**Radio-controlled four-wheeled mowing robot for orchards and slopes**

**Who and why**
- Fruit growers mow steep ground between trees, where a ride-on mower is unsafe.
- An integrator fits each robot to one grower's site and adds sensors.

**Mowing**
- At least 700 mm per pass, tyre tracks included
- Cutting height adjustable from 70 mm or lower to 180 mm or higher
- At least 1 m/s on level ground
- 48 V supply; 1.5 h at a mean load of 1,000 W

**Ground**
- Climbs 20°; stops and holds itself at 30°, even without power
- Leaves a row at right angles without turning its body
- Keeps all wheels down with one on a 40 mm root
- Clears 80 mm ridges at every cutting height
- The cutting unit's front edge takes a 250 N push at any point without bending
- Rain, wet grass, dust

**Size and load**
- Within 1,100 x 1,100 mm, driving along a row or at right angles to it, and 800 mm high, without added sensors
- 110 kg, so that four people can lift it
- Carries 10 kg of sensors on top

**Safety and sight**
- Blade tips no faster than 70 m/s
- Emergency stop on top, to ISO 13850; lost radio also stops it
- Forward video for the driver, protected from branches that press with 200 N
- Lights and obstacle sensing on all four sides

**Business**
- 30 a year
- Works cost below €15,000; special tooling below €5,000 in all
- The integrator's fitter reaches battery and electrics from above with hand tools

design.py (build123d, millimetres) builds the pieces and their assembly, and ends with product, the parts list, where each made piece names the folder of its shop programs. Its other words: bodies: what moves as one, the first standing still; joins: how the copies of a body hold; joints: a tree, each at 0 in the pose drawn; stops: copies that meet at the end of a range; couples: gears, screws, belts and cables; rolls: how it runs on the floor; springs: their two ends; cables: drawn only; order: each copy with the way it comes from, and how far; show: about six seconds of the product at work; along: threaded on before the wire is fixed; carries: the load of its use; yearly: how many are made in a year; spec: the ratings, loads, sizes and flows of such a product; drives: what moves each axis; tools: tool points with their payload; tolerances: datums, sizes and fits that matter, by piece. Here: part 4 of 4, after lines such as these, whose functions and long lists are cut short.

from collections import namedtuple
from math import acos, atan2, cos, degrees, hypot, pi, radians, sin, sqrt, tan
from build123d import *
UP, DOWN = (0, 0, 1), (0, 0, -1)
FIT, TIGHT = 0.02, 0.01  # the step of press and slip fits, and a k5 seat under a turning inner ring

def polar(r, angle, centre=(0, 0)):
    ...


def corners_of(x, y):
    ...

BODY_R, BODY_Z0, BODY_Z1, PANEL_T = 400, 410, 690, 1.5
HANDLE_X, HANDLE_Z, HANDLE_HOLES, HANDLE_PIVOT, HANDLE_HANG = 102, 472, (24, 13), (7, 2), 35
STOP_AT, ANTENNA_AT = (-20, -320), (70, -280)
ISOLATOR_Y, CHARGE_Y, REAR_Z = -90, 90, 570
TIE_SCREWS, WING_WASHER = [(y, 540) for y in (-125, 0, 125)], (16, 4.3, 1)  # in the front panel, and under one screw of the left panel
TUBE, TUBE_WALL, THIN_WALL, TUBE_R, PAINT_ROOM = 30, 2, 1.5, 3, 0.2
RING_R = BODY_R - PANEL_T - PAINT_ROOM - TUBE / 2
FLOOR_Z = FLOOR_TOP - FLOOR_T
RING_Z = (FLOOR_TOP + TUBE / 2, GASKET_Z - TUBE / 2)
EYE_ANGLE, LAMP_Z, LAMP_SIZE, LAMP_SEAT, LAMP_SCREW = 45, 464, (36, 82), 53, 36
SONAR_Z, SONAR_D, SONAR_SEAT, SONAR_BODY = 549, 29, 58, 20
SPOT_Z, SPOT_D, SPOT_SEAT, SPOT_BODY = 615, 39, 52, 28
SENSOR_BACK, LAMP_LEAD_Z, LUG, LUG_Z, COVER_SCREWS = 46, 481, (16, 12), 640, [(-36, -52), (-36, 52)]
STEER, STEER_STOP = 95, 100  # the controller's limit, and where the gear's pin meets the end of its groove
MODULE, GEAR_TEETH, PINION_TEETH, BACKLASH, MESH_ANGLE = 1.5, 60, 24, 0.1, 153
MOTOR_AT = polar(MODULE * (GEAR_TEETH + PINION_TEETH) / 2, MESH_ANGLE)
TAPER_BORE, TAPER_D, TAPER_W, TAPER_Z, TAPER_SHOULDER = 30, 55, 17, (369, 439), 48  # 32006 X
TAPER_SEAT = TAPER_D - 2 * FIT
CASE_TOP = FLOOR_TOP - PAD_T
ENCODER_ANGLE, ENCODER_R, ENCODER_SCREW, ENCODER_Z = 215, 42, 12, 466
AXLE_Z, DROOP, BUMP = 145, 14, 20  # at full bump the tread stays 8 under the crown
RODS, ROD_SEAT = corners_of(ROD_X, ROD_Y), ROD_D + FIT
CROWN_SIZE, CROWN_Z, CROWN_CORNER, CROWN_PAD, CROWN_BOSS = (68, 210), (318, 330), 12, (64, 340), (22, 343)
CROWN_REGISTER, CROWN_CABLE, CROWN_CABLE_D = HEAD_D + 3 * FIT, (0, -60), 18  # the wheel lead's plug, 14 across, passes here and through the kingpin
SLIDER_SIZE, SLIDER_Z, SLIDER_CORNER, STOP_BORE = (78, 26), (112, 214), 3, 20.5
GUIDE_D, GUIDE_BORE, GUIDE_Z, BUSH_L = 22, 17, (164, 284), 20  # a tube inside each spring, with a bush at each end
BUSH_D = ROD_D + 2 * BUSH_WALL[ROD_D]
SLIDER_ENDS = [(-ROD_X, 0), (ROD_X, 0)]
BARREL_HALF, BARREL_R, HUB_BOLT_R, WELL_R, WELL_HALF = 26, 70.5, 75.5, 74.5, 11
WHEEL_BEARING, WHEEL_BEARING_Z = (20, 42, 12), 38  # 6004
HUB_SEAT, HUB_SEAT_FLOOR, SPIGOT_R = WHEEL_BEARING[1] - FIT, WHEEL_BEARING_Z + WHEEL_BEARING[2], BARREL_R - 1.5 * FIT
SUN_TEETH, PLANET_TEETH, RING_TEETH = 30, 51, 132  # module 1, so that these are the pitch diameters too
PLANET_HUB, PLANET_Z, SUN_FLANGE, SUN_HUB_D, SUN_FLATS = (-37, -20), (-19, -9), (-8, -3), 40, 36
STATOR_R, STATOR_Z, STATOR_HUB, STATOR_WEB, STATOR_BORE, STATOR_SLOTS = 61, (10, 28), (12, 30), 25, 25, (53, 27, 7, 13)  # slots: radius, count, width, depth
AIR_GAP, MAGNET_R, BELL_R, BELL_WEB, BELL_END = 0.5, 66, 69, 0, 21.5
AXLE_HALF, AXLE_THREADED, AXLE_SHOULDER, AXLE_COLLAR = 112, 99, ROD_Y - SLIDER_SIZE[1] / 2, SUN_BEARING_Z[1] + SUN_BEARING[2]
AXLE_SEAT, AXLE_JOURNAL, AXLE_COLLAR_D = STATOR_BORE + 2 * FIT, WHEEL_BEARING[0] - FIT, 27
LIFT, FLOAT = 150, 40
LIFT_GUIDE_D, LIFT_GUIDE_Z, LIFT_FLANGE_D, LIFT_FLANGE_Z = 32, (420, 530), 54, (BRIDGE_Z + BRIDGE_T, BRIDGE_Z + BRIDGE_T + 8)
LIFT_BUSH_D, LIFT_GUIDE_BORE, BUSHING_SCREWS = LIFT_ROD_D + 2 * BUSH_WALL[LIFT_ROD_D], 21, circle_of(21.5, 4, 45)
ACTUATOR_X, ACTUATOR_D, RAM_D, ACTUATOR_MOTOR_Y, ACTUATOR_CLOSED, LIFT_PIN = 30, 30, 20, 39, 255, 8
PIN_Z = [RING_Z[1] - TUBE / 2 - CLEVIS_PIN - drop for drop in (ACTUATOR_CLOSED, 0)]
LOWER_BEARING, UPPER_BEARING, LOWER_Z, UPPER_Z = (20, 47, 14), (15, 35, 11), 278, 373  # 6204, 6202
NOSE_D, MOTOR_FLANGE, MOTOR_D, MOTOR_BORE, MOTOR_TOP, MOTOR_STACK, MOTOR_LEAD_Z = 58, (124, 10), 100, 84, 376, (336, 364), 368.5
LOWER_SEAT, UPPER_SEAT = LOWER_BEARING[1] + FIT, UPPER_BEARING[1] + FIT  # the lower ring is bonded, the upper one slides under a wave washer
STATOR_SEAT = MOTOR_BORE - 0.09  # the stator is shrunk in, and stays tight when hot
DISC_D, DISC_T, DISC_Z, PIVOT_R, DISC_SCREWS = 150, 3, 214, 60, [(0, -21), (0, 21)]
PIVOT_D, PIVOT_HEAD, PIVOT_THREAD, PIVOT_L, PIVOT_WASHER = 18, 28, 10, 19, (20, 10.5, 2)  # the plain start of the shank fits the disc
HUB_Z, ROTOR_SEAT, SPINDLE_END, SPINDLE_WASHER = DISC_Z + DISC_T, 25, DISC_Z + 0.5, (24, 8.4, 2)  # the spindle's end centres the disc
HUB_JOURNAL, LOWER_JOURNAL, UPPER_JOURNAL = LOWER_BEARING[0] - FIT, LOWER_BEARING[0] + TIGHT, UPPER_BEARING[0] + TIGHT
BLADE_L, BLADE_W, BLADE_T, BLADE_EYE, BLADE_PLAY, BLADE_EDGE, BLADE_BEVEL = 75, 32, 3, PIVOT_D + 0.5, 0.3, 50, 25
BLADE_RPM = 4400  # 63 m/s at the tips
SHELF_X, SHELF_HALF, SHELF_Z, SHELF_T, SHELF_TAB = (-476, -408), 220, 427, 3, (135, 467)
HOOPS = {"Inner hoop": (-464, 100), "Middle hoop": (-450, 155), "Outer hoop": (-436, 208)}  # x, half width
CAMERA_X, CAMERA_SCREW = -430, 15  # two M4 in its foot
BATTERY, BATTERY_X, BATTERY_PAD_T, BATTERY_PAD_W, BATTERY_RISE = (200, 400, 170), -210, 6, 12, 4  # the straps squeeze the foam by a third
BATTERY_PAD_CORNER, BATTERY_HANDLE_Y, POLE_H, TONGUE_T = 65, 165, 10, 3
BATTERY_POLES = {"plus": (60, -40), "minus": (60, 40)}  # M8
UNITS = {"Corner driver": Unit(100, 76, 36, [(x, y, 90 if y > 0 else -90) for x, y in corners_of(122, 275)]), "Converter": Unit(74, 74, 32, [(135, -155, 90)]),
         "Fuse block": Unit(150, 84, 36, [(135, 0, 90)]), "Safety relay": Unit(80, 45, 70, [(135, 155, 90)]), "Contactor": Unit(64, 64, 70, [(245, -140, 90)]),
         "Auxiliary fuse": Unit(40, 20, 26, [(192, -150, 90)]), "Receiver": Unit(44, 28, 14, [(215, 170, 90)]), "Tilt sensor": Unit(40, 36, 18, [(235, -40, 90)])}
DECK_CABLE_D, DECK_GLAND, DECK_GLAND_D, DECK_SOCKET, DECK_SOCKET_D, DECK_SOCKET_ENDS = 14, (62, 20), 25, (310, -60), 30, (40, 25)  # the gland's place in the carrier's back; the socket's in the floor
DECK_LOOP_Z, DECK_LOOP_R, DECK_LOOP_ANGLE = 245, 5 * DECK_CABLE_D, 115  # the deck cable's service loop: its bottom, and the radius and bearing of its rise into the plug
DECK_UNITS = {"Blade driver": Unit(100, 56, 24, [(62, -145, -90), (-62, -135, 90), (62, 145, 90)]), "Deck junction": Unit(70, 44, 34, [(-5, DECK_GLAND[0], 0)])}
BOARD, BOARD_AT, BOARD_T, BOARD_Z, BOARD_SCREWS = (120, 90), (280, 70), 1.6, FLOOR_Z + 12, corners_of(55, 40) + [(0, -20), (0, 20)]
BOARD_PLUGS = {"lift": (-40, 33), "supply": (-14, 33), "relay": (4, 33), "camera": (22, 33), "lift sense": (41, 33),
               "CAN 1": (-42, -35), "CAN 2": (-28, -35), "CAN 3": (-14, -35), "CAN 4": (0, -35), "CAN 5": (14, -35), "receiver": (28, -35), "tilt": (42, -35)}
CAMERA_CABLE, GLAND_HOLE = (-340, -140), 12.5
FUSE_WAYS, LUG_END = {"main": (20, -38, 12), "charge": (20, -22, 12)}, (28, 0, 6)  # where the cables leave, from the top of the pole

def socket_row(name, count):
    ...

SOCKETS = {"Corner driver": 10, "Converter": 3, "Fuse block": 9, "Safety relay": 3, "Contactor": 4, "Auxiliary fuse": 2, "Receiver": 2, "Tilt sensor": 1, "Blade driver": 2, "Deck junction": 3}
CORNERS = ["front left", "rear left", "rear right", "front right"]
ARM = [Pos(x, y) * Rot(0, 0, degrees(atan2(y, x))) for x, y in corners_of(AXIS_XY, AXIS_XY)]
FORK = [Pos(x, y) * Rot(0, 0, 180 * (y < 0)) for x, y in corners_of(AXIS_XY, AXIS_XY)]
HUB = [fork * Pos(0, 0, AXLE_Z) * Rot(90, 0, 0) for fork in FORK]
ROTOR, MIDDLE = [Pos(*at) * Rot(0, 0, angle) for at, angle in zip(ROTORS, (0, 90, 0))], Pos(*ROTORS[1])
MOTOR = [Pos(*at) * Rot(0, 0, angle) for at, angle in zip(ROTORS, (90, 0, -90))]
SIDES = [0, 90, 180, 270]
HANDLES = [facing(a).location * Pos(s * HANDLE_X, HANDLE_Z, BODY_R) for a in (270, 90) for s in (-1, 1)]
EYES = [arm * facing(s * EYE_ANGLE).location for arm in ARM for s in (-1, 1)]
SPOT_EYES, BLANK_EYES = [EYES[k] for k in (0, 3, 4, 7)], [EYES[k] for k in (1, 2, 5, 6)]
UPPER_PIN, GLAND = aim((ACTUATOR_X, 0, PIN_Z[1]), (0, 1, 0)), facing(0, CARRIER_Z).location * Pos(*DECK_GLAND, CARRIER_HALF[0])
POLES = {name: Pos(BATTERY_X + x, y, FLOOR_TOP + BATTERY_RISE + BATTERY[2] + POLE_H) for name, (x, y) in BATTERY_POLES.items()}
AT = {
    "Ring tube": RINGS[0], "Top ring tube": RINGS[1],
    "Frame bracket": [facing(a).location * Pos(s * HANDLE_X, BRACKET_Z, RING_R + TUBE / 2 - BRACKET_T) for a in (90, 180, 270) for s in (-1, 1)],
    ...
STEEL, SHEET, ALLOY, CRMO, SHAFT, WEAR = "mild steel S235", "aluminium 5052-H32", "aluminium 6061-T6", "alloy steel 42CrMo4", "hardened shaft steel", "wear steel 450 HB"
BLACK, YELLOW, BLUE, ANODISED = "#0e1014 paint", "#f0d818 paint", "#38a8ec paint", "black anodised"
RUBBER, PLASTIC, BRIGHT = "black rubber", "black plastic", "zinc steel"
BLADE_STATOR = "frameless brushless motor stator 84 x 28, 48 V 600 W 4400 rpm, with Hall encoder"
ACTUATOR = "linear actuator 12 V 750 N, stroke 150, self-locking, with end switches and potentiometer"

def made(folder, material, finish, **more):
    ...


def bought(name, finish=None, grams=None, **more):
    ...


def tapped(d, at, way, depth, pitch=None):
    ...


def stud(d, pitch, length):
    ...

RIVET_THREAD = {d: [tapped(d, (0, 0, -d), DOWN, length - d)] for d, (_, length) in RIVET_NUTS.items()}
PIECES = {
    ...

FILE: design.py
    "Lift guide": made("lift_guide", ALLOY, "aluminium"),
    "Lift bushing": bought("PTFE-lined plain bearing bush 20 x 23 x 20", "steel", 15),
    "Bushing screw": bought("ISO4762 M5x16"),
    "Rod wiper": bought("rubber wiper grommet 24 x 20 x 2", RUBBER, 2, material="rubber NBR"),
    "Lower clevis": made("lower_clevis", STEEL, "zinc steel"),
    "Clevis screw, thread lock": bought("ISO7380 M6x20"),
    "Clevis nut": bought("blind rivet nut M6, 9 x 14, flush head", BRIGHT, 3.5, threads=RIVET_THREAD[6]),
    "Lift actuator": bought(ACTUATOR, "aluminium", 850),
    "Lift actuator rod": bought(ACTUATOR, "chrome", 150),
    "Float pin": bought("spring pin ISO 8752 8 x 30", "steel", 7),
    "Lift pin": bought("ISO4017 M8x40"),
    "Lift pin nut": bought("ISO7040 M8"),
    "Motor housing": made("motor_housing", ALLOY, "aluminium"),
    "Motor cap": made("motor_cap", ALLOY, "aluminium"),
    "Blade stator": bought(BLADE_STATOR, "#70757c paint", 560),
    "Blade winding": bought(BLADE_STATOR, "copper", 220),
    "Motor cap screw": bought("ISO4762 M4x12"),
    "Motor bolt, thread lock": bought("ISO7380 M6x16"),
    "Spindle": made("spindle", "steel C45", "blackened steel"),
    "Blade rotor": bought("frameless motor rotor 47 x 28, 10 magnets", "steel", 250),
    "Lower bearing inner": bought("BEARING 6204"),
    "Lower bearing outer": bought("BEARING 6204"),
    "Upper bearing inner": bought("BEARING 6202"),
    "Upper bearing outer": bought("BEARING 6202"),
    "Wave washer": bought("wave washer 29 x 34.5 x 0.4, free height 3, for a 6202 bearing", "blackened steel", 1),
    "Spindle key": bought("parallel key DIN 6885 A 6x6x20", "steel", 5),
    "Blade hub": made("blade_hub", ALLOY, ANODISED),
    "Blade disc": made("blade_disc", "structural steel S355", "zinc steel"),
    "Disc screw, thread lock": bought("ISO7380 M6x12"),
    "Spindle washer": bought("penny washer 8.4 x 24 x 2", BRIGHT, 6),
    "Spindle bolt, thread lock": bought("ISO4017 M8x20"),
    "Blade": made("blade", WEAR, "blackened steel"),
    "Blade bolt": bought("mower blade shoulder bolt 18 x 3.6, M10, grade 10.9", "zinc steel", 36,
                         threads=[{"male": True, "d": PIVOT_THREAD, "pitch": 1.5, "from": [0, 0, -BLADE_T - 2 * BLADE_PLAY - DISC_T], "to": [0, 0, -BLADE_T - 2 * BLADE_PLAY - PIVOT_L]}]),
    "Blade washer": bought("ISO7089 M10"),
    "Blade nut": bought("ISO7040 M10"),
    "Blade driver": bought("brushless motor driver 48 V, 40 A in the phases and 20 A from the supply, CAN, with braking, potted", "aluminium", 230),
    "Deck junction": bought("junction box 60 V 80 A with three fused plugs", PLASTIC, 110),
    "Deck unit screw": bought("ISO7380 M4x8"),
    "Deck gland": bought("cable gland M25x1.5, for 9 to 16 mm", PLASTIC, 22, threads=[stud(DECK_GLAND_D, 1.5, 10)]),
    "Deck gland nut": bought("gland locknut M25x1.5", PLASTIC, 5, threads=[tapped(DECK_GLAND_D, (0, 0, 0), UP, 6, 1.5)]),
    "Deck socket": bought("sealed bulkhead socket with plug, 2 x 80 A and 3 signal pins, 30 mm", PLASTIC, 110, threads=[stud(DECK_SOCKET_D, 1.5, 14)]),
    "Deck socket nut": bought("bulkhead nut M30x1.5", PLASTIC, 6, threads=[tapped(DECK_SOCKET_D, (0, 0, 0), UP, 6, 1.5)]),
    "Floor grommet": bought("rubber grommet 34 x 30 x 2", RUBBER, 3, material="rubber EPDM"),
    "Camera gland": bought("GLAND M12"),
    "Gland nut": bought("gland locknut M12x1.5", PLASTIC, 2, threads=[tapped(12, (0, 0, 0), UP, 5, 1.5)]),
    "Battery pad": made("battery_pad", "foam", RUBBER),
    "Battery chock": made("battery_chock", SHEET, "aluminium"),
    "Battery": bought("LiFePO4 battery pack 48 V 40 Ah, 160 A peak, with BMS, thermistor and two handles", "#23508c plastic", 16000,
                      threads=[tapped(8, (*p, BATTERY[2] + POLE_H), DOWN, 16) for p in BATTERY_POLES.values()]),
    "Main fuse": bought("battery terminal fuse holder with 150 A and 20 A fuses, 58 V", "#c0281e plastic", 120),
    "Cable lug": bought("cable lug 25 mm2, M8", "copper", 15),
    "Pole bolt": bought("ISO4017 M8x16"),
    "Battery strap": made("battery_strap", SHEET, "aluminium"),
    "Strap screw, thread lock": bought("ISO7380 M4x8"),
    "Corner driver": bought("two-channel brushless servo driver 48 V, 15 A and 8 A, CAN, with brake output, encoder and thermistor inputs, and 12 V ports for sensors and lamps", "aluminium", 280),
    "Converter": bought("DC-DC converter 48 V to 12 V 10 A, fused", "aluminium", 260),
    "Fuse block": bought("fuse block 60 V 200 A, six ways with minus bar", PLASTIC, 330),
    "Safety relay": bought("two-channel safety relay 12 V, with an instant 6 A output and one delayed by 1 s", "#e0b818 plastic", 170),
    "Contactor": bought("DC contactor 48 V 200 A, coil 12 V, with precharge", PLASTIC, 430),
    "Auxiliary fuse": bought("fuse holder with 5 A 58 V fuse", "#c0281e plastic", 25),
    "Receiver": bought("radio receiver 2.4 GHz 5 V, SBUS with failsafe", PLASTIC, 18),
    "Tilt sensor": bought("inertial tilt sensor 5 V, serial", "aluminium", 40),
    "Unit screw": bought("ISO7380 M4x8"),
    "Board standoff": bought("STANDOFF M3x12"),
    "Controller board": made("controller_board", "FR4", "#1d7a46 plastic"),
    "Board screw": bought("ISO7380 M3x6"),
}


def named(*names, part=0, of=1):
    """The copies of these pieces; with part and of, those of one corner, rotor or side."""
    return [f"{name}-{k + 1}" for name in names for k in range(part * len(AT[name]) // of, (part + 1) * len(AT[name]) // of)]


def point(frame, *p):
    return [round(v, 3) for v in (frame * Pos(*p)).position]


def way(frame, *v):
    return [round(b - a, 4) + 0 for a, b in zip(frame.position, (frame * Pos(*v)).position)]


def put(what, come=UP, travel=60, **more):
    return {"put": [what] if isinstance(what, str) else what, "from": list(come), "travel": travel, **more}


def group(name, steps, come=UP, travel=100):
    return [{"group": name, "steps": steps}, put("@" + name, come, travel)]


def along_axes(name, part=0, of=1, travel=30, sign=1):
    """Steps that bring screws, nuts and the like in along their own axes, those that point one way together."""
    ways = {}
    for copy in named(name, part=part, of=of):
        ways.setdefault(tuple(way(AT[name][int(copy.rpartition("-")[2]) - 1], 0, 0, sign)), []).append(copy)
    return [put(some, come, travel) for come, some in ways.items()]


def moved(what, *moves, frame=Location()):
    """A step with several straight moves, from the place outward."""
    return {"put": what, "path": [way(frame, *move) for move in moves]}


ORDER, BODIES, JOINS, JOINTS, DRIVES, STOPS, COUPLES, SPRINGS = [], {"frame": []}, [], [], [], [], [], []


def join(kind, these, those):
    """Each of these with the one at its place among those; a single one serves all."""
    JOINS.extend([a, those[k * len(those) // len(these)], kind] for k, a in enumerate(these))


def joint(name, kind, on, moves, at, axis, **more):
    JOINTS.append({"name": name, "type": kind, "on": on, "moves": moves, "at": list(at), "axis": list(axis), **more})


# ---- Frame, MIG welded; floor and skin
LOWER_RING, UPPER_RING, CROSS = named("Ring tube"), named("Top ring tube"), named("Cross tube", "Top cross tube")
for tubes in (LOWER_RING, UPPER_RING):
    join("weld", tubes, tubes[1:] + tubes[:1])
    join("weld", named("Post"), [tubes[k] for k in (5, 7, 1, 3)])
join("weld", named("Corner pad"), [LOWER_RING[k] for k in (5, 7, 1, 3)])
for k in (2, 6):
    join("weld", CROSS, [LOWER_RING[k], LOWER_RING[k], UPPER_RING[k]])
for tube in CROSS[:2]:
    join("weld", named("Lift bridge"), [tube])
join("weld", ["Upper clevis-1"], CROSS[2:])
join("weld", named("Frame bracket"), LOWER_RING[2:7:2])
for name in ("Rivet nut", "Lid rivet nut"):  # each is set in the tube whose middle is nearest, or in a cross tube
    for copy, (x, y, z) in zip(named(name), (place.position for place in AT[name])):
        tubes = LOWER_RING if z < sum(RING_Z) / 2 else UPPER_RING
        join("crimp", [copy], [CROSS[x > 0] if hypot(x, y) < RING_R - TUBE else tubes[round(degrees(atan2(y, x)) / 45) % 8]])
join("weld", named(*HOOPS, "Pane lug"), ["Guard shelf-1"])
join("press", named("Floor nut", "Board standoff"), ["Floor-1"])
join("glue", named("Battery pad", "Pad seal"), ["Floor-1"])  # self-adhesive EPDM sponge
join("glue", ["Lid gasket-1"] * 8, UPPER_RING)
join("press", named("Lift bushing"), named("Lift guide"))
GUIDE_STEPS = []
for k, guide in enumerate(named("Lift guide")):
    lower, upper = named("Lift bushing", part=k, of=2)
    GUIDE_STEPS += [{"group": f"lift guide {k + 1}", "steps": [put(guide), put(lower, DOWN, 30), put(upper, UP, 30)]}, moved([f"@lift guide {k + 1}"], (0, 0, 60), (-30, 0, 0), (0, 0, 250))]
ORDER += [*[put(tube) for tube in LOWER_RING], put(CROSS[:2]), put(named("Lift bridge", "Frame bracket")), put(named("Corner pad"), DOWN), put(named("Post"), UP, 250),
          *group("upper ring", [*[put(tube) for tube in UPPER_RING], put(CROSS[2]), put("Upper clevis-1", DOWN)]), *along_axes("Rivet nut"), put(named("Lid rivet nut")),
          *GUIDE_STEPS, put(named("Lift actuator", "Lift actuator rod"), DOWN, 260), put("Lift pin-1", (0, 1, 0), 45), put("Lift pin nut-1", (0, -1, 0), 15),
          *group("floor", [put("Floor-1"), put(named("Floor nut", "Board standoff", "Floor grommet", "Rod wiper", "Camera gland", "Deck socket"), DOWN, 30), put(named("Gland nut", "Deck socket nut"))], DOWN),
          put(named("Floor screw, thread lock"), DOWN), put(named("Pad seal"))]
for k, (copy, angle) in enumerate(zip(["Rear panel-1", "Side panel-1", "Front panel-1", "Side panel-2"], SIDES)):
    out = (*polar(1, angle), 0)
    steps = [put(copy), *along_axes("Window pane", k, 4, sign=-1), *along_axes("Window screw", k, 4), *along_axes("Window nut", k, 4)]
    if angle == 0:
        steps += [put(named("Isolator", "Charge socket"), out), put(named("Panel nut")[:2], (-1, 0, 0))]
    if angle == 180:
        steps += [put(named("Tie screw")[:len(TIE_SCREWS)], out), put(named("Tie nut")[:len(TIE_SCREWS)], (1, 0, 0))]  # inside, the harness is tied to them
    ORDER += group(f"panel {k + 1}", steps, out, 150)
GUARD_STEPS = [put("Guard shelf-1"), put(named(*HOOPS, "Pane lug"), UP, 30), put("Camera-1", (-1, 0, 0)), put(named("Camera screw, thread lock"), DOWN),
               put("Camera pane-1", (-1, 0, 0)), put(named("Camera pane screw"), (-1, 0, 0)), moved(named("Camera pane nut"), (45, 0, 0), (0, 0, 150))]  # down behind the outer hoop, then forward
ORDER += [*along_axes("Panel washer"), *along_axes("Panel screw, thread lock"), *group("guard", GUARD_STEPS, (-1, 0, 0)), *along_axes("Guard screw, thread lock")]
for k, place in enumerate(HANDLES):
    ORDER += [put(named("Handle plate", "Handle bail", part=k, of=4), way(place, 0, 0, 1)), *along_axes("Handle screw, thread lock", k, 4)]
    BODIES[f"handle {k + 1}"] = [f"Handle bail-{k + 1}"]
    joint(f"handle {k + 1}", "hinge", "frame", f"handle {k + 1}", point(place, 0, HANDLE_PIVOT[1], HANDLE_PIVOT[0]), way(place, -1, 0, 0), range=[-25, 55],
          holds_by=[f"Handle plate-{k + 1}", f"Handle bail-{k + 1}"])

# ---- Steering modules and their covers
for k, (corner, arm, fork) in enumerate(zip(CORNERS, ARM, FORK)):
    own = lambda *names: named(*names, part=k, of=4)
    cones, cups = own("Kingpin bearing cone"), own("Kingpin bearing cup")
    BODIES[f"{corner} fork"] = own("Kingpin", "Kingpin bearing cone", "Gear key", "Steering gear", "Stop pin", "Preload shim", "Bearing spacer", "Kingpin locknut", "Encoder ring",
                                   "Encoder set screw, thread lock", "Crown", "Crown screw, thread lock",
                                   "Guide rod", "Rod washer", "Rod bolt, thread lock", "Bump buffer", "Fork spring", "Rebound ring", "Stop washer", "Stop screw, thread lock")
    BODIES[f"{corner} pinion"] = own("Steering motor shaft", "Steering pinion", "Pinion washer", "Pinion screw, thread lock")
    joint(f"{corner} steering", "hinge", "frame", f"{corner} fork", point(arm, 0, 0, CASE_TOP), UP, range=[-STEER, STEER])
    joint(f"{corner} pinion", "hinge", "frame", f"{corner} pinion", point(arm, *MOTOR_AT, CASE_TOP), UP)
    COUPLES.append({"follows": f"{corner} pinion", "drive": f"{corner} steering", "ratio": -GEAR_TEETH / PINION_TEETH, "between": own("Steering pinion", "Steering gear")})
    DRIVES.append({"joint": f"{corner} steering", "by": own("Steering motor", "Steering motor shaft"), "rated": 30, "peak": 60, "speed": 90, "brake": False})
    join("press", cups, own("Steering case", "Steering cap"))
    join("press", cones[:1], own("Kingpin"))  # the upper cone slides
    join("press", own("Kingpin seal", "Cap dowel", "Pad dowel"), own("Steering case"))
    join("press", own("Stop pin"), own("Steering gear"))
    join("weld", own("Cover roof", "Cover lip", "Cover lug"), own("Corner cover"))  # TIG, ground flush
    join("glue", own("Roof seal"), own("Cover roof"))  # self-adhesive
    join("glue", own("Sensor carrier"), own("Corner cover"))  # on a 1 mm bead of polyurethane sealant, drawn as a close fit
    join("glue", own("Marker lens", "Headlamp lens"), own("Marker lamp", "Headlamp"))  # sealed by the lamps' maker
    join("glue", own("Ultrasonic sensor") + own("Headlamp", "Blank plug")[::1 - 2 * (k % 2)], own("Sensor carrier") * 2)  # the same sealant, behind their flanges
    drive = [put(own("Steering cap")), put(own("Steering motor", "Steering motor shaft")), put(own("Reducer screw"), DOWN), put(own("Steering pinion"), DOWN),
             put(own("Pinion washer"), DOWN), put(own("Pinion screw, thread lock"), DOWN)]
    module = [put(own("Steering case")), put([cups[0], cones[0]], DOWN), put(own("Kingpin seal"), DOWN), put(own("Kingpin"), DOWN, 160), moved(own("Gear key"), (5, 0, 0), (0, 0, 110), frame=fork),
              *group(f"{corner} gear", [put(own("Steering gear")), put(own("Stop pin"))], UP, 110), put(own("Preload shim"), UP, 90), put(own("Bearing spacer"), UP, 90), put(own("Cap dowel", "Pad dowel")),
              *group(f"{corner} drive", drive, UP, 110), put(own("Cap screw")), put([cups[1], cones[1]]), put(own("Kingpin locknut")), put(own("Encoder ring")),
              *along_axes("Encoder set screw, thread lock", k, 4, 15), put(own("Encoder head"), UP, 80), put(own("Encoder screw"), UP, 80)]
    cover = [put(own("Corner cover")), put(own("Cover lug", "Cover lip"), way(arm, -1, 0, 0), 150), put(own("Cover roof")),
             *[moved([copy], (-15, -15 * s, 0), (-150, 0, 0), frame=arm) for copy, s in zip(own("Sensor carrier"), (-1, 1))], *along_axes("Ultrasonic sensor", k, 4), *along_axes("Blank plug", k, 4),
             put(own("Headlamp", "Headlamp lens"), way(SPOT_EYES[k], 0, 0, 1)),
             *[put(named("Marker lamp", "Marker lens", part=2 * k + n, of=8), way(EYES[2 * k + n], 0, 0, 1)) for n in range(2)], *along_axes("Lamp screw", k, 4),
             put(own("Roof seal"), DOWN, 20)]
    ORDER += [*group(f"{corner} module", module, DOWN, 260), put(own("Module screw, thread lock"), DOWN), *group(f"{corner} cover", cover, way(arm, 1, 0, 0), 170),
              moved(own("Cover screw, thread lock")[:2], (-50, 0, 0), (0, 0, 80), frame=arm), put(own("Cover screw, thread lock")[2:], DOWN)]

# ---- Deck: the carrier is TIG welded
WALL_FIXINGS = [named(name)[len(TIE_SCREWS):] for name in ("Tie screw", "Tie nut")]
BODIES["lift ram"] = named("Lift actuator rod", "Float pin")
BODIES["deck"] = named("Carrier floor", "Carrier front", "Carrier back", "End bar", "Carrier end", "End screw, thread lock", "Carrier pillar", "Carrier lid", "Carrier lid screw, thread lock", "Side dish", "Centre dish",
                       "Dish screw", "Dish nut", "Left skirt", "Right skirt", "Front skirt", "Rear skirt", "Skirt screw", "Skirt nut", "Lift rod", "Lift rod washer", "Lift rod bolt, thread lock",
                       "Lower clevis", "Clevis screw, thread lock", "Clevis nut", "Motor housing", "Motor cap", "Blade stator", "Blade winding", "Motor cap screw", "Motor bolt, thread lock",
                       "Lower bearing outer", "Upper bearing outer", "Wave washer", "Blade driver", "Deck junction", "Deck unit screw", "Deck gland", "Deck gland nut") + sum(WALL_FIXINGS, [])
joint("deck lift", "slide", "frame", "lift ram", (ACTUATOR_X, 0, PIN_Z[0]), UP, range=[-LIFT, 0])
joint("deck float", "slide", "lift ram", "deck", (ACTUATOR_X, 0, PIN_Z[0]), UP, range=[0, FLOAT], after={"deck lift": -LIFT}, holds_by="load")  # a ridge lifts the deck off its pin
STOPS += [{"joint": "deck lift", "at": end, "between": ["Lift actuator rod-1", "Lift actuator-1"]} for end in (-LIFT, 0)]  # its end switches stop it first
STOPS += [{"joint": "deck float", "at": end, "between": ["Lower clevis-1", "Float pin-1"]} for end in (0, FLOAT)]
DRIVES.append({"joint": "deck lift", "by": ["Lift actuator-1", "Lift actuator rod-1"], "rated": 750, "peak": 900, "speed": 10, "brake": True})  # its screw locks itself
join("weld", named("Carrier front", "Carrier back", "End bar"), ["Carrier floor-1"])
join("crimp", named("Clevis nut"), ["Lower clevis-1"])
join("press", ["Float pin-1"], ["Lift actuator rod-1"])
DECK_STEPS = [put("Carrier floor-1"), put(named("Carrier front", "Carrier back", "End bar"), UP, 90), put(WALL_FIXINGS[0], (-1, 0, 0), 15), put(WALL_FIXINGS[1], (1, 0, 0), 15),
              put("Deck gland-1", (1, 0, 0), 15), put("Deck gland nut-1", (-1, 0, 0), 15)]
CUTTER_STEPS = []

for k, (name, rotor) in enumerate(zip(["left", "middle", "right"], ROTOR)):
    own = lambda *names: named(*names, part=k, of=3)
    BODIES[f"{name} rotor"] = own("Spindle", "Blade rotor", "Lower bearing inner", "Upper bearing inner", "Spindle key", "Blade hub", "Blade disc", "Disc screw, thread lock",
                                  "Spindle washer", "Spindle bolt, thread lock", "Blade bolt", "Blade washer", "Blade nut")
    joint(f"{name} rotor", "hinge", "deck", f"{name} rotor", point(rotor, 0, 0, LOWER_Z), DOWN)  # clockwise from above
    DRIVES.append({"joint": f"{name} rotor", "by": own("Blade stator", "Blade rotor"), "rated": 1.3, "peak": 3.5, "speed": 6 * BLADE_RPM, "brake": False})
    join("press", own("Lower bearing inner", "Upper bearing inner"), own("Spindle"))
    join("press", own("Blade stator"), own("Motor housing"))
    join("glue", own("Blade rotor", "Lower bearing outer"), own("Spindle", "Motor housing"))  # retaining compound
    shaft = [put(own("Spindle")), put(own("Blade rotor"), UP, 70), put(own("Lower bearing inner", "Lower bearing outer"), DOWN, 90), put(own("Upper bearing inner", "Upper bearing outer"))]
    motor = [put(own("Motor housing")), put(own("Blade stator", "Blade winding")), *group(f"{name} shaft", shaft, UP, 180), put(own("Wave washer")), put(own("Motor cap")), put(own("Motor cap screw"))]
    DECK_STEPS += group(f"{name} motor", motor, UP, 200)
    disc = [put(own("Blade disc")), put(own("Blade"), DOWN, 20), put(own("Blade bolt"), DOWN, 30), put(own("Blade washer"), UP, 30), put(own("Blade nut"), UP, 30)]
    CUTTER_STEPS += [moved(own("Spindle key"), (6, 0, 0), (0, 0, -80), frame=rotor), put(own("Blade hub"), DOWN, 90), *group(f"{name} cutter", disc, DOWN, 60),
                     put(own("Disc screw, thread lock", "Spindle washer"), DOWN), put(own("Spindle bolt, thread lock"), DOWN)]
    for n, blade in enumerate(own("Blade")):
        BODIES[f"{name} blade {n + 1}"] = [blade]
        joint(f"{name} blade {n + 1}", "hinge", f"{name} rotor", f"{name} blade {n + 1}", point(AT["Blade"][2 * k + n], 0, 0, BLADE_T / 2), UP, slack=True)
DECK_STEPS += [put(named("Side dish", "Centre dish"), DOWN, 120), put(named("Motor bolt, thread lock", "Dish screw"), DOWN), put(named("Dish nut"), UP, 90),
               *along_axes("Lift rod washer", travel=90), put(named("Lift rod"), UP, 90), put(named("Lift rod bolt, thread lock"), DOWN),
               put(named("Blade driver", "Deck junction"), UP, 90), put(named("Deck unit screw"), UP, 90), put(named("Carrier pillar"), UP, 90),
               put("Carrier lid-1", UP, 300), put(named("Carrier lid screw, thread lock")), *along_axes("Carrier end"), *along_axes("End screw, thread lock"),
               put(named("Left skirt", "Right skirt", "Front skirt", "Rear skirt"), DOWN, 100), *along_axes("Skirt screw", travel=15), *along_axes("Skirt nut", travel=15), *CUTTER_STEPS]
# The lift's guides are screwed tight last, where the rods have put them
ORDER += [*group("hanger", [put("Lower clevis-1"), put(named("Clevis nut"), DOWN, 20)], DOWN, 60), put("Float pin-1", (1, 0, 0), 40),
          *group("deck", DECK_STEPS, DOWN, 340), put(named("Clevis screw, thread lock"), DOWN, 130), moved(named("Bushing screw"), (0, 0, 100), (-45, 0, 0), (0, 0, 200))]

# ---- Forks and wheels
for k, (corner, fork, hub) in enumerate(zip(CORNERS, FORK, HUB)):
    own = lambda *names: named(*names, part=k, of=4)
    legs, wheel, rotor, inboard, outboard = f"{corner} sliders", f"{corner} wheel", f"{corner} hub rotor", way(hub, 0, 0, 1), way(hub, 0, 0, -1)
    BODIES[legs] = own("Slider", "Guide tube", "Guide bush", "Wheel cover", "Cover sleeve", "Wheel cover screw, thread lock", "Axle", "Axle key", "Torque plate", "Axle nut, thread lock",
                       "Hub stator", "Hub winding", "Hall board", "Wheel brake", "Brake screw, thread lock", "Sun bearing inner", "Sun spacer", "Planet carrier", "Planet key", "Wheel shim", "Wheel bearing inner")
    BODIES[wheel] = own("Rim barrel", "Ring gear", "Hub cover", "Hub screw, thread lock", "Wheel bearing outer", "Tyre", "Inner tube")
    BODIES[rotor] = own("Sun gear", "Sun bearing outer", "Rotor bell", "Bell screw, thread lock", "Hub magnet ring", "Brake disc")
    joint(f"{corner} suspension", "slide", f"{corner} fork", legs, point(fork, 0, 0, SLIDER_Z[1]), UP, range=[-DROOP, BUMP])
    joint(wheel, "hinge", legs, wheel, point(hub, 0, 0, 0), (0, 1, 0))
    joint(rotor, "hinge", legs, rotor, point(hub, 0, 0, 0), (0, 1, 0))
    COUPLES.append({"follows": rotor, "drive": wheel, "ratio": -RING_TEETH / SUN_TEETH, "between": own("Sun gear", "Ring gear"), "unit": True})
    STOPS += [{"joint": f"{corner} suspension", "at": end, "between": [own(name)[0] for name in pair]}
              for end, pair in ((-DROOP, ("Rebound ring", "Guide tube")), (BUMP, ("Bump buffer", "Guide tube")))]
    SPRINGS += [{"copy": copy, "from": [legs, point(fork, *at, SLIDER_Z[1])], "to": [f"{corner} fork", point(fork, *at, CROWN_Z[0])]} for copy, at in zip(own("Fork spring"), RODS)]
    DRIVES.append({"joint": wheel, "by": own("Hub stator", "Hub magnet ring"), "rated": 24, "peak": 55, "speed": 480, "brake": True})  # without power the brake holds 44 N m at the wheel
    join("press", own("Guide tube"), own("Slider"))
    join("press", own("Guide bush"), own("Guide tube"))
    join("press", own("Bump buffer"), own("Guide rod"))
    join("press", own("Wheel bearing outer"), own("Hub cover"))  # with retaining compound; the inner rings slide on the axle
    join("press", own("Sun bearing outer"), own("Sun gear"))
    join("press", own("Hub stator"), own("Axle"))
    join("press", own("Tyre"), own("Rim barrel"))  # the air presses the beads on their seats and flanges
    join("glue", own("Hub magnet ring", "Ring gear"), own("Rotor bell", "Rim barrel"))  # retaining compound
    steps = [put(own("Crown")), put(own("Guide rod"), DOWN), put(own("Rod washer")), put(own("Rod bolt, thread lock")), put(own("Bump buffer"), DOWN, 190), put(own("Fork spring"), DOWN, 190)]
    for n, slider in enumerate(own("Slider")):
        tubes, bushes = own("Guide tube")[2 * n:2 * n + 2], own("Guide bush")[4 * n:4 * n + 4]
        guides = [step for m, tube in enumerate(tubes) for step in group(f"{corner} guide {2 * n + m + 1}", [put(tube), put(bushes[2 * m], DOWN, 30), put(bushes[2 * m + 1], UP, 30)], UP, 60)]
        steps += group(f"{corner} slider {n + 1}", [put(slider), *guides], DOWN, 150)
    steps += [put(own(name), DOWN) for name in ("Rebound ring", "Stop washer", "Stop screw, thread lock")]
    stator = [put(own("Hub stator", "Hub winding", "Hall board")), put(own("Wheel brake", "Brake disc"), outboard, 30), put(own("Brake screw, thread lock"), inboard, 20)]
    bell = [put(own("Sun gear")), *[put(pair, inboard, 20) for pair in map(list, zip(own("Sun bearing inner"), own("Sun bearing outer")))],
            put(own("Rotor bell"), inboard, 30), put(own("Bell screw, thread lock"), inboard, 30), put(own("Hub magnet ring"), inboard, 30)]
    rim = [put(own("Rim barrel")), put(own("Ring gear"), outboard, 30), put(own("Tyre", "Inner tube"), inboard, 100)]
    motor = [put(own("Axle")), put(own("Axle key"), way(hub, 1, 0, 0), 10), *group(f"{corner} stator", stator, inboard, 120), *group(f"{corner} bell", bell, outboard, 150), put(own("Sun spacer"), outboard, 120),
             *[put(key, way(hub, s, 0, 0), 10) for key, s in zip(own("Planet key"), (1, -1))], *group(f"{corner} rim", rim, outboard, 170),
             put(own("Planet carrier"), outboard, 110), put(own("Wheel shim"), outboard, 80)]
    for n, side in enumerate((inboard, outboard)):
        rings = [own("Wheel bearing inner")[n], own("Wheel bearing outer")[n]]
        motor += group(f"{corner} hub cover {n + 1}", [put(own("Hub cover")[n]), put(rings, (outboard, inboard)[n])], side, 110)
    ORDER += [*group(f"{corner} fork", steps, DOWN, 60), put(own("Crown screw, thread lock"), DOWN), *group(f"{corner} wheel", motor + along_axes("Hub screw, thread lock", k, 4), DOWN, 200),
              *along_axes("Torque plate", k, 4, 15), *along_axes("Axle nut, thread lock", k, 4, 15),
              put(own("Wheel cover"), outboard), put(own("Cover sleeve"), outboard), put(own("Wheel cover screw, thread lock"), outboard)]

# ---- Electrics, battery and lid
ORDER += [put(named(*UNITS), UP, 290), put(named("Unit screw"), UP, 290), put("Controller board-1", UP, 290), put(named("Board screw"), UP, 290),
          put("Battery pad-1", UP, 290), put("Battery-1", UP, 290), put(named("Battery strap", "Battery chock"), UP, 290), put(named("Strap screw, thread lock"), UP, 290),
          put(named("Main fuse", "Cable lug"), UP, 110), put(named("Pole bolt"), UP, 110), put("Lid gasket-1"),
          *group("lid", [put("Lid-1"), put(named("Stop button", "Antenna")), put(["Panel nut-3", "Antenna nut-1"], DOWN)]), put(named("Lid screw, thread lock"))]

# ---- Harness
# 48 V, 150 A: battery - main fuse on its plus pole - isolator - contactor - fuse block, and minus to the block's bar, in 25 mm2. All peaks at once come to 157 A.
#   The holder's 20 A fuse guards the charge lead, 2.5 mm2 for 15 A. A short 6 mm2 lead from the contactor's inlet reaches the 5 A fuse of the converter.
# 48 V, 4 x 30 A: fuse block - corner drivers, 2 x 4 mm2. Each driver feeds its hub motor (15 A peak) and releases its brake (0.25 A), through one cable down the kingpin
#   with the Hall and thermistor lines; it feeds its steering motor (8 A peak, with its encoder) and reads the ring encoder.
# 48 V, 80 A: fuse block - socket in the floor - deck cable, 2 x 10 mm2 and the bus pair - deck junction - three blade drivers - blade motors with their Hall lines.
#   Each driver gives 40 A to the phases (3.5 N m) and draws 20 A at most.
# 12 V, 10 A: converter, fed ahead of the contactor - controller board, fused at 8 A. Two switched outputs feed the camera (0.2 A) and the safety relay (0.6 A with the
#   contactor's coil). The lift (3.5 A peak) and the two relays that reverse it get their 12 V only through the safety relay's instant output; the board reads its potentiometer.
# 12 V, 3 A: a second fuse on the board - the four-core bus cables - corner drivers, which pass it to two sonars, two marker lamps and a headlamp each (0.5 A a corner).
# 5 V, 0.2 A and 3.3 V, 0.1 A: the board's regulators - receiver, tilt sensor, microcontroller, CAN transceiver. CAN runs to all seven drivers.
# The stop button opens both channels of the safety relay. Its instant output cuts the lift, and has the board brake blades and wheels; 1 s later it opens the contactor,
#   whatever the board does. Whenever a driver loses its 48 V or the bus falls silent, springs shut the wheel's brake. Lost radio or 30 degrees of tilt start the same stop,
#   and the board then drops the relay's feed. Only the transmitter arms it again.
# Each wheel lead has a sealed plug under the crown, and is sealed in the axle's groove with silicone, as the blade motors' leads are in their housings;
#   plugs, sealant and the ties that hold the harness to the frame are left out
CABLES = []
RED, GREY, BEND = "red plastic", "grey plastic", 3.6  # the bend radius, in diameters


def course(d, stops, body="frame"):
    """Points and directions along straight runs with bent corners."""
    corners = [Vector(*p) for p in stops]
    ways = [(b - a).normalized() for a, b in zip(corners, corners[1:])]
    points = [(corners[0], ways[0])]
    for p, before, after in zip(corners[1:], ways, ways[1:]):
        run = BEND * d * tan(radians(before.get_angle(after)) / 2)
        points += [(p - before * run, before), (p + after * run, after)]
    return [[body, [round(v, 2) for v in p], [round(v, 4) for v in along]] for p, along in points + [(corners[-1], ways[-1])]]


def cable(d, stops, finish=RUBBER, body="frame", then=()):
    CABLES.append({"d": d, "finish": finish, "through": course(d, stops, body) + list(then)})


def over(level, start, end, *via):
    """Out of one socket, across at that level, and into another."""
    return [start, *[(*p[:2], level) for p in (start, *via, end)], end]


def socket(name, n, copy=0):
    return point(AT[name][copy], socket_row(name, SOCKETS[name])[n], 0, {**UNITS, **DECK_UNITS}[name].height)


def plug(name):
    return point(AT["Controller board"][0], *BOARD_PLUGS[name], BOARD_T)


ISOLATOR_BACK, CHARGE_BACK, MINUS = BODY_R - 40, BODY_R - 28, point(POLES["minus"], *LUG_END)
MAIN, CHARGE = [point(POLES["plus"], *FUSE_WAYS[name]) for name in ("main", "charge")]
cable(10, [MAIN, (235, *MAIN[1:]), (310, ISOLATOR_Y, REAR_Z + 5), (ISOLATOR_BACK, ISOLATOR_Y, REAR_Z + 5)], RED)
cable(10, [(ISOLATOR_BACK, ISOLATOR_Y, REAR_Z - 5), (320, ISOLATOR_Y, REAR_Z - 5), (*socket("Contactor", 3)[:2], REAR_Z - 5), socket("Contactor", 3)], RED)
cable(10, over(530, socket("Contactor", 2), socket("Fuse block", 0)), RED)
cable(10, [MINUS, (-85, *MINUS[1:]), (-25, 88, MINUS[2]), (70, 88, MINUS[2]), (*socket("Fuse block", 8)[:2], MINUS[2]), socket("Fuse block", 8)])
cable(4, [CHARGE, (-95, *CHARGE[1:]), (-95, 108, 642), (250, 108, 642), (320, CHARGE_Y, REAR_Z + 3), (CHARGE_BACK, CHARGE_Y, REAR_Z + 3)], RED)
cable(4, [socket("Fuse block", 7), (*socket("Fuse block", 7)[:2], REAR_Z - 30), (320, CHARGE_Y, REAR_Z - 3), (CHARGE_BACK, CHARGE_Y, REAR_Z - 3)])
cable(5, over(504, socket("Contactor", 1), socket("Auxiliary fuse", 1)), RED)
cable(3, over(462, socket("Auxiliary fuse", 0), socket("Converter", 1)), RED)
cable(3, over(468, socket("Fuse block", 4), socket("Converter", 2), (170, -20), (170, -100)))
cable(5, over(484, socket("Converter", 0), plug("supply"), (198, -180), (198, 103)))
cable(6, over(508, plug("relay"), socket("Safety relay", 0)))
cable(4, over(556, socket("Safety relay", 1), socket("Contactor", 0), (208, 120), (208, -140)))
cable(5, over(596, socket("Safety relay", 2), (*STOP_AT, BODY_Z1 - 45), (218, 140), (218, -190), (60, -225)))
cable(4, over(466, plug("receiver"), socket("Receiver", 0), (352, 35), (352, 135)), GREY)
cable(3, over(626, socket("Receiver", 1), (*ANTENNA_AT, BODY_Z1 - 14), (228, 140), (228, -200)))
cable(4, over(452, plug("tilt"), socket("Tilt sensor", 0)), GREY)
for name, z, side in (("lift", 520, 19), ("lift sense", 590, 20)):
    cable(4, [plug(name), (*plug(name)[:2], z), (100, ACTUATOR_MOTOR_Y, z), (ACTUATOR_X + side, ACTUATOR_MOTOR_Y, z)])
cable(5, [(CAMERA_X, 0, SHELF_Z + SHELF_T), (CAMERA_X, 0, 385), (-425, -85, 360), (*CAMERA_CABLE, 366), *over(462, CAMERA_CABLE, plug("camera"), (-322, -208), (182, -208), (182, 135), (270, 135))[1:]], GREY)

# The deck cable is gripped in its gland and its plug, and hangs in a free loop behind the carrier, where nothing closes on it.
# It is fitted with 375 free between gland and plug, so that it still hangs slack with the deck at its lowest.
DECK_FEED, DECK_PLUG = (*DECK_SOCKET, FLOOR_Z + DECK_SOCKET_ENDS[1]), (*DECK_SOCKET, FLOOR_Z - DECK_SOCKET_ENDS[0])
DECK_LOOP = [Pos(*DECK_SOCKET, DECK_LOOP_Z + DECK_LOOP_R) * Rot(0, 0, DECK_LOOP_ANGLE) * Pos(DECK_LOOP_R, 0) * Rot(0, rise, 0) for rise in (0, 45, 90)]
cable(12, over(505, socket("Fuse block", 3), DECK_FEED))
cable(4, over(474, plug("CAN 5"), (DECK_FEED[0] + 9, *DECK_FEED[1:])), GREY)
cable(DECK_CABLE_D, [point(AT["Deck junction"][0], DECK_UNITS["Deck junction"].length / 2, 0, DECK_GLAND[1]), point(GLAND, 0, 0, 40)], body="deck",
      then=[*[["frame", point(bend, 0, 0, -DECK_LOOP_R), way(bend, -1, 0, 0)] for bend in DECK_LOOP], ["frame", list(DECK_PLUG), list(UP)]])
for k, (n, via) in enumerate(((1, [(-5, -45)]), (0, []), (2, []))):
    cable(6, over(382, socket("Deck junction", n), socket("Blade driver", 0, k), *via), body="deck")
    start = socket("Blade driver", 1, k)
    cable(5, [start, (*start[:2], MOTOR_LEAD_Z), *[point(MOTOR[k], r, 0, MOTOR_LEAD_Z) for r in (84, 38)]], body="deck")

for k, (corner, arm, fork, (x, y)) in enumerate(zip(CORNERS, ARM, FORK, corners_of(1, 1))):
    def lead(n, v, z, *inside):
        """From a socket of the corner's driver through the gap beside the post, and on inside the arm."""
        start = socket("Corner driver", n, k)
        return [start, (*start[:2], z), point(arm, -150, v, z), *[point(arm, *(*p, z)[:3]) for p in inside]]

    lane = [(92, 95 * y), (92, 185 * y)] + [(0, 222 * y)] * (x < 0)
    cable(7, over(492 + 8 * x, socket("Fuse block", (1, 2, 5, 6)[k]), socket("Corner driver", 0, k), *lane))
    cable(5, over(570 + 5 * k, plug(f"CAN {k + 1}"), socket("Corner driver", 1, k), (190, 195 * y), *[(60, 240 * y)] * (x < 0)), GREY)
    down = [point(fork, 0, 4, 480), point(fork, 0, 4, 344), point(fork, *CROWN_CABLE, 344), point(fork, *CROWN_CABLE, CROWN_Z[0] - 4)]
    bow = [[f"{corner} sliders", point(fork, -60, -66, 225), list(DOWN)]]
    hub = [point(fork, -r, y, AXLE_Z + rise) for r, y, rise in ((50, -67, 24), (50, -67, 0), (6.2, -67, 0), (6.2, -33, 0), (13.2, -26, 0))]
    cable(6, lead(2, -30, 530, (-45, -30), (0, 0), (0, 0, 500)), then=course(6, down, f"{corner} fork")[1:] + bow + course(6, hub, f"{corner} sliders"))
    cable(5, lead(3, -32, 556, (MOTOR_AT[0], -32), (MOTOR_AT[0], MOTOR_AT[1] - 39)))
    head = polar(ENCODER_R, ENCODER_ANGLE)
    cable(3, lead(4, head[1], 500, head, (*head, ENCODER_Z + 12)), GREY)
    for n, s, z, back in ((5, -1, LAMP_LEAD_Z, LAMP_SEAT), (6, 1, LAMP_LEAD_Z, LAMP_SEAT), (7, -1, SONAR_Z, SONAR_SEAT - 16), (8, 1, SONAR_Z, SONAR_SEAT - 16),
                          (9, -1 if k % 2 == 0 else 1, SPOT_Z, SPOT_SEAT - 16)):
        v = -39 + 1.5 * s
        cable(2.5, lead(n, v, z, (-15, v), *[polar(28, -EYE_ANGLE)] * (s > 0), polar(24, s * EYE_ANGLE), polar(back, s * EYE_ANGLE)))


def steer(angles):
    return {f"{corner} steering": angle for corner, angle in zip(CORNERS, angles)}


def mow(turns):
    return {f"{name} rotor": 360 * turns for name in ("left", "middle", "right")}


def held(*seats, bores=(), faces=()):
    """Round seats on the piece's own axis: diameter, level, band about the size as drawn. Bores off that axis: diameter, place, band, position. Faces: a point, plus or minus."""
    return {"general": "ISO 2768-mK", "features": [{"at": [0, 0, z], "d": d, "size": band} for d, z, band in seats]
            + [{"at": list(at), "d": d, "size": band, "position": zone} for d, at, band, zone in bores] + [{"at": list(at), "place": play} for at, play in faces]}


TOLERANCES = {
    "Steering case": held((TAPER_SEAT, TAPER_Z[0] + 8, "JS6")), "Steering cap": held((TAPER_SEAT, TAPER_Z[1] + 8, "JS6")),
    "Kingpin": held((TAPER_BORE + TIGHT, TAPER_Z[0] + 8, "js6")),
    "Crown": held(bores=[(ROD_SEAT, (*at, CROWN_Z[0] + 8), "JS7", 0.04) for at in RODS]),
    "Slider": held(bores=[(GUIDE_D, (*at, GUIDE_Z[0] + 20), "H7", 0.04) for at in SLIDER_ENDS], faces=[((0, -SLIDER_SIZE[1] / 2, GUIDE_Z[0] + 20), 0.03)]),
    "Guide tube": held((GUIDE_D + 2 * FIT, GUIDE_Z[0] + 25, "js7"), *[(BUSH_D, z, "H7") for z in (GUIDE_Z[0] + 10, GUIDE_Z[1] - 10)]),
    "Axle": held((AXLE_SEAT, STATOR_HUB[0] + 1, "js7"), *[(AXLE_JOURNAL, z, "js6") for z in (-WHEEL_BEARING_Z - 6, WHEEL_BEARING_Z + 6)],
                 faces=[((0, -8.5, s * AXLE_SHOULDER), 0.03) for s in (-1, 1)]),
    "Rotor bell": held((SUN_HUB_D + 2 * FIT, BELL_WEB - 1, "JS7"), (2 * MAGNET_R, BELL_END - 5, "H7")),
    "Rim barrel": held((2 * BARREL_R, 0, "H7"), faces=[((*polar(HUB_BOLT_R, 15), s * BARREL_HALF), 0.05) for s in (-1, 1)]),
    "Hub cover": held((HUB_SEAT, WHEEL_BEARING_Z + 6, "JS6"), (2 * SPIGOT_R, BARREL_HALF - 1, "js7"), faces=[((WHEEL_BEARING[1] / 2 - 2, 0, HUB_SEAT_FLOOR), 0.05)]),
    "Lift guide": held(*[(LIFT_BUSH_D, z, "H7") for z in (LIFT_GUIDE_Z[0] + 10, LIFT_GUIDE_Z[1] - 10)]),
    "Motor housing": held((LOWER_SEAT, LOWER_Z + 7, "JS6"), (STATOR_SEAT, sum(MOTOR_STACK) / 2, "JS7")), "Motor cap": held((UPPER_SEAT, UPPER_Z + 5, "JS6")),
    "Spindle": held((LOWER_JOURNAL, LOWER_Z + 7, "js6"), (UPPER_JOURNAL, UPPER_Z + 5, "js6"), (HUB_JOURNAL, HUB_Z + 10, "js7")),
}

product = {
    "name": "Four-wheel-steered mowing robot",
    "yearly": 30,
    "pieces": PIECES,
    "bodies": BODIES,
    "joins": JOINS,
    "joints": JOINTS,
    "drives": DRIVES,
    "stops": STOPS,
    "couples": COUPLES,
    "springs": SPRINGS,
    "tolerances": TOLERANCES,
    "rolls": {"along": [-1, 0, 0], "wheels": [[f"{corner} wheel", f"Tyre-{k + 1}"] for k, corner in enumerate(CORNERS)]},
    "tools": [{"on": "Lid-1", "at": [0, 0, BODY_Z1], "payload_kg": 10}],
    "carries": [{"on": ["Lid-1"], "newtons": 100}],
    "cables": CABLES,
    "order": ORDER,
    "show": [{"move": {"deck lift": -130, **mow(1)}, "seconds": 1.5}, {"move": {"roll": 700, **mow(6)}, "seconds": 2, "steady": True},
             {"move": {**steer([-45, 45, -45, 45]), **mow(8)}, "seconds": 1}, {"move": {**steer([90] * 4), **mow(10)}, "seconds": 1.2},
             {"move": {**steer([0] * 4), **mow(11), "deck lift": 0}, "seconds": 1.3}],
    "spec": {"size": [980, 920, 724], "grams": 110000, "volts": 48, "watts": 1000, "run_hours": 1.5, "use": "vehicle, outdoor", "rpm": BLADE_RPM},
}
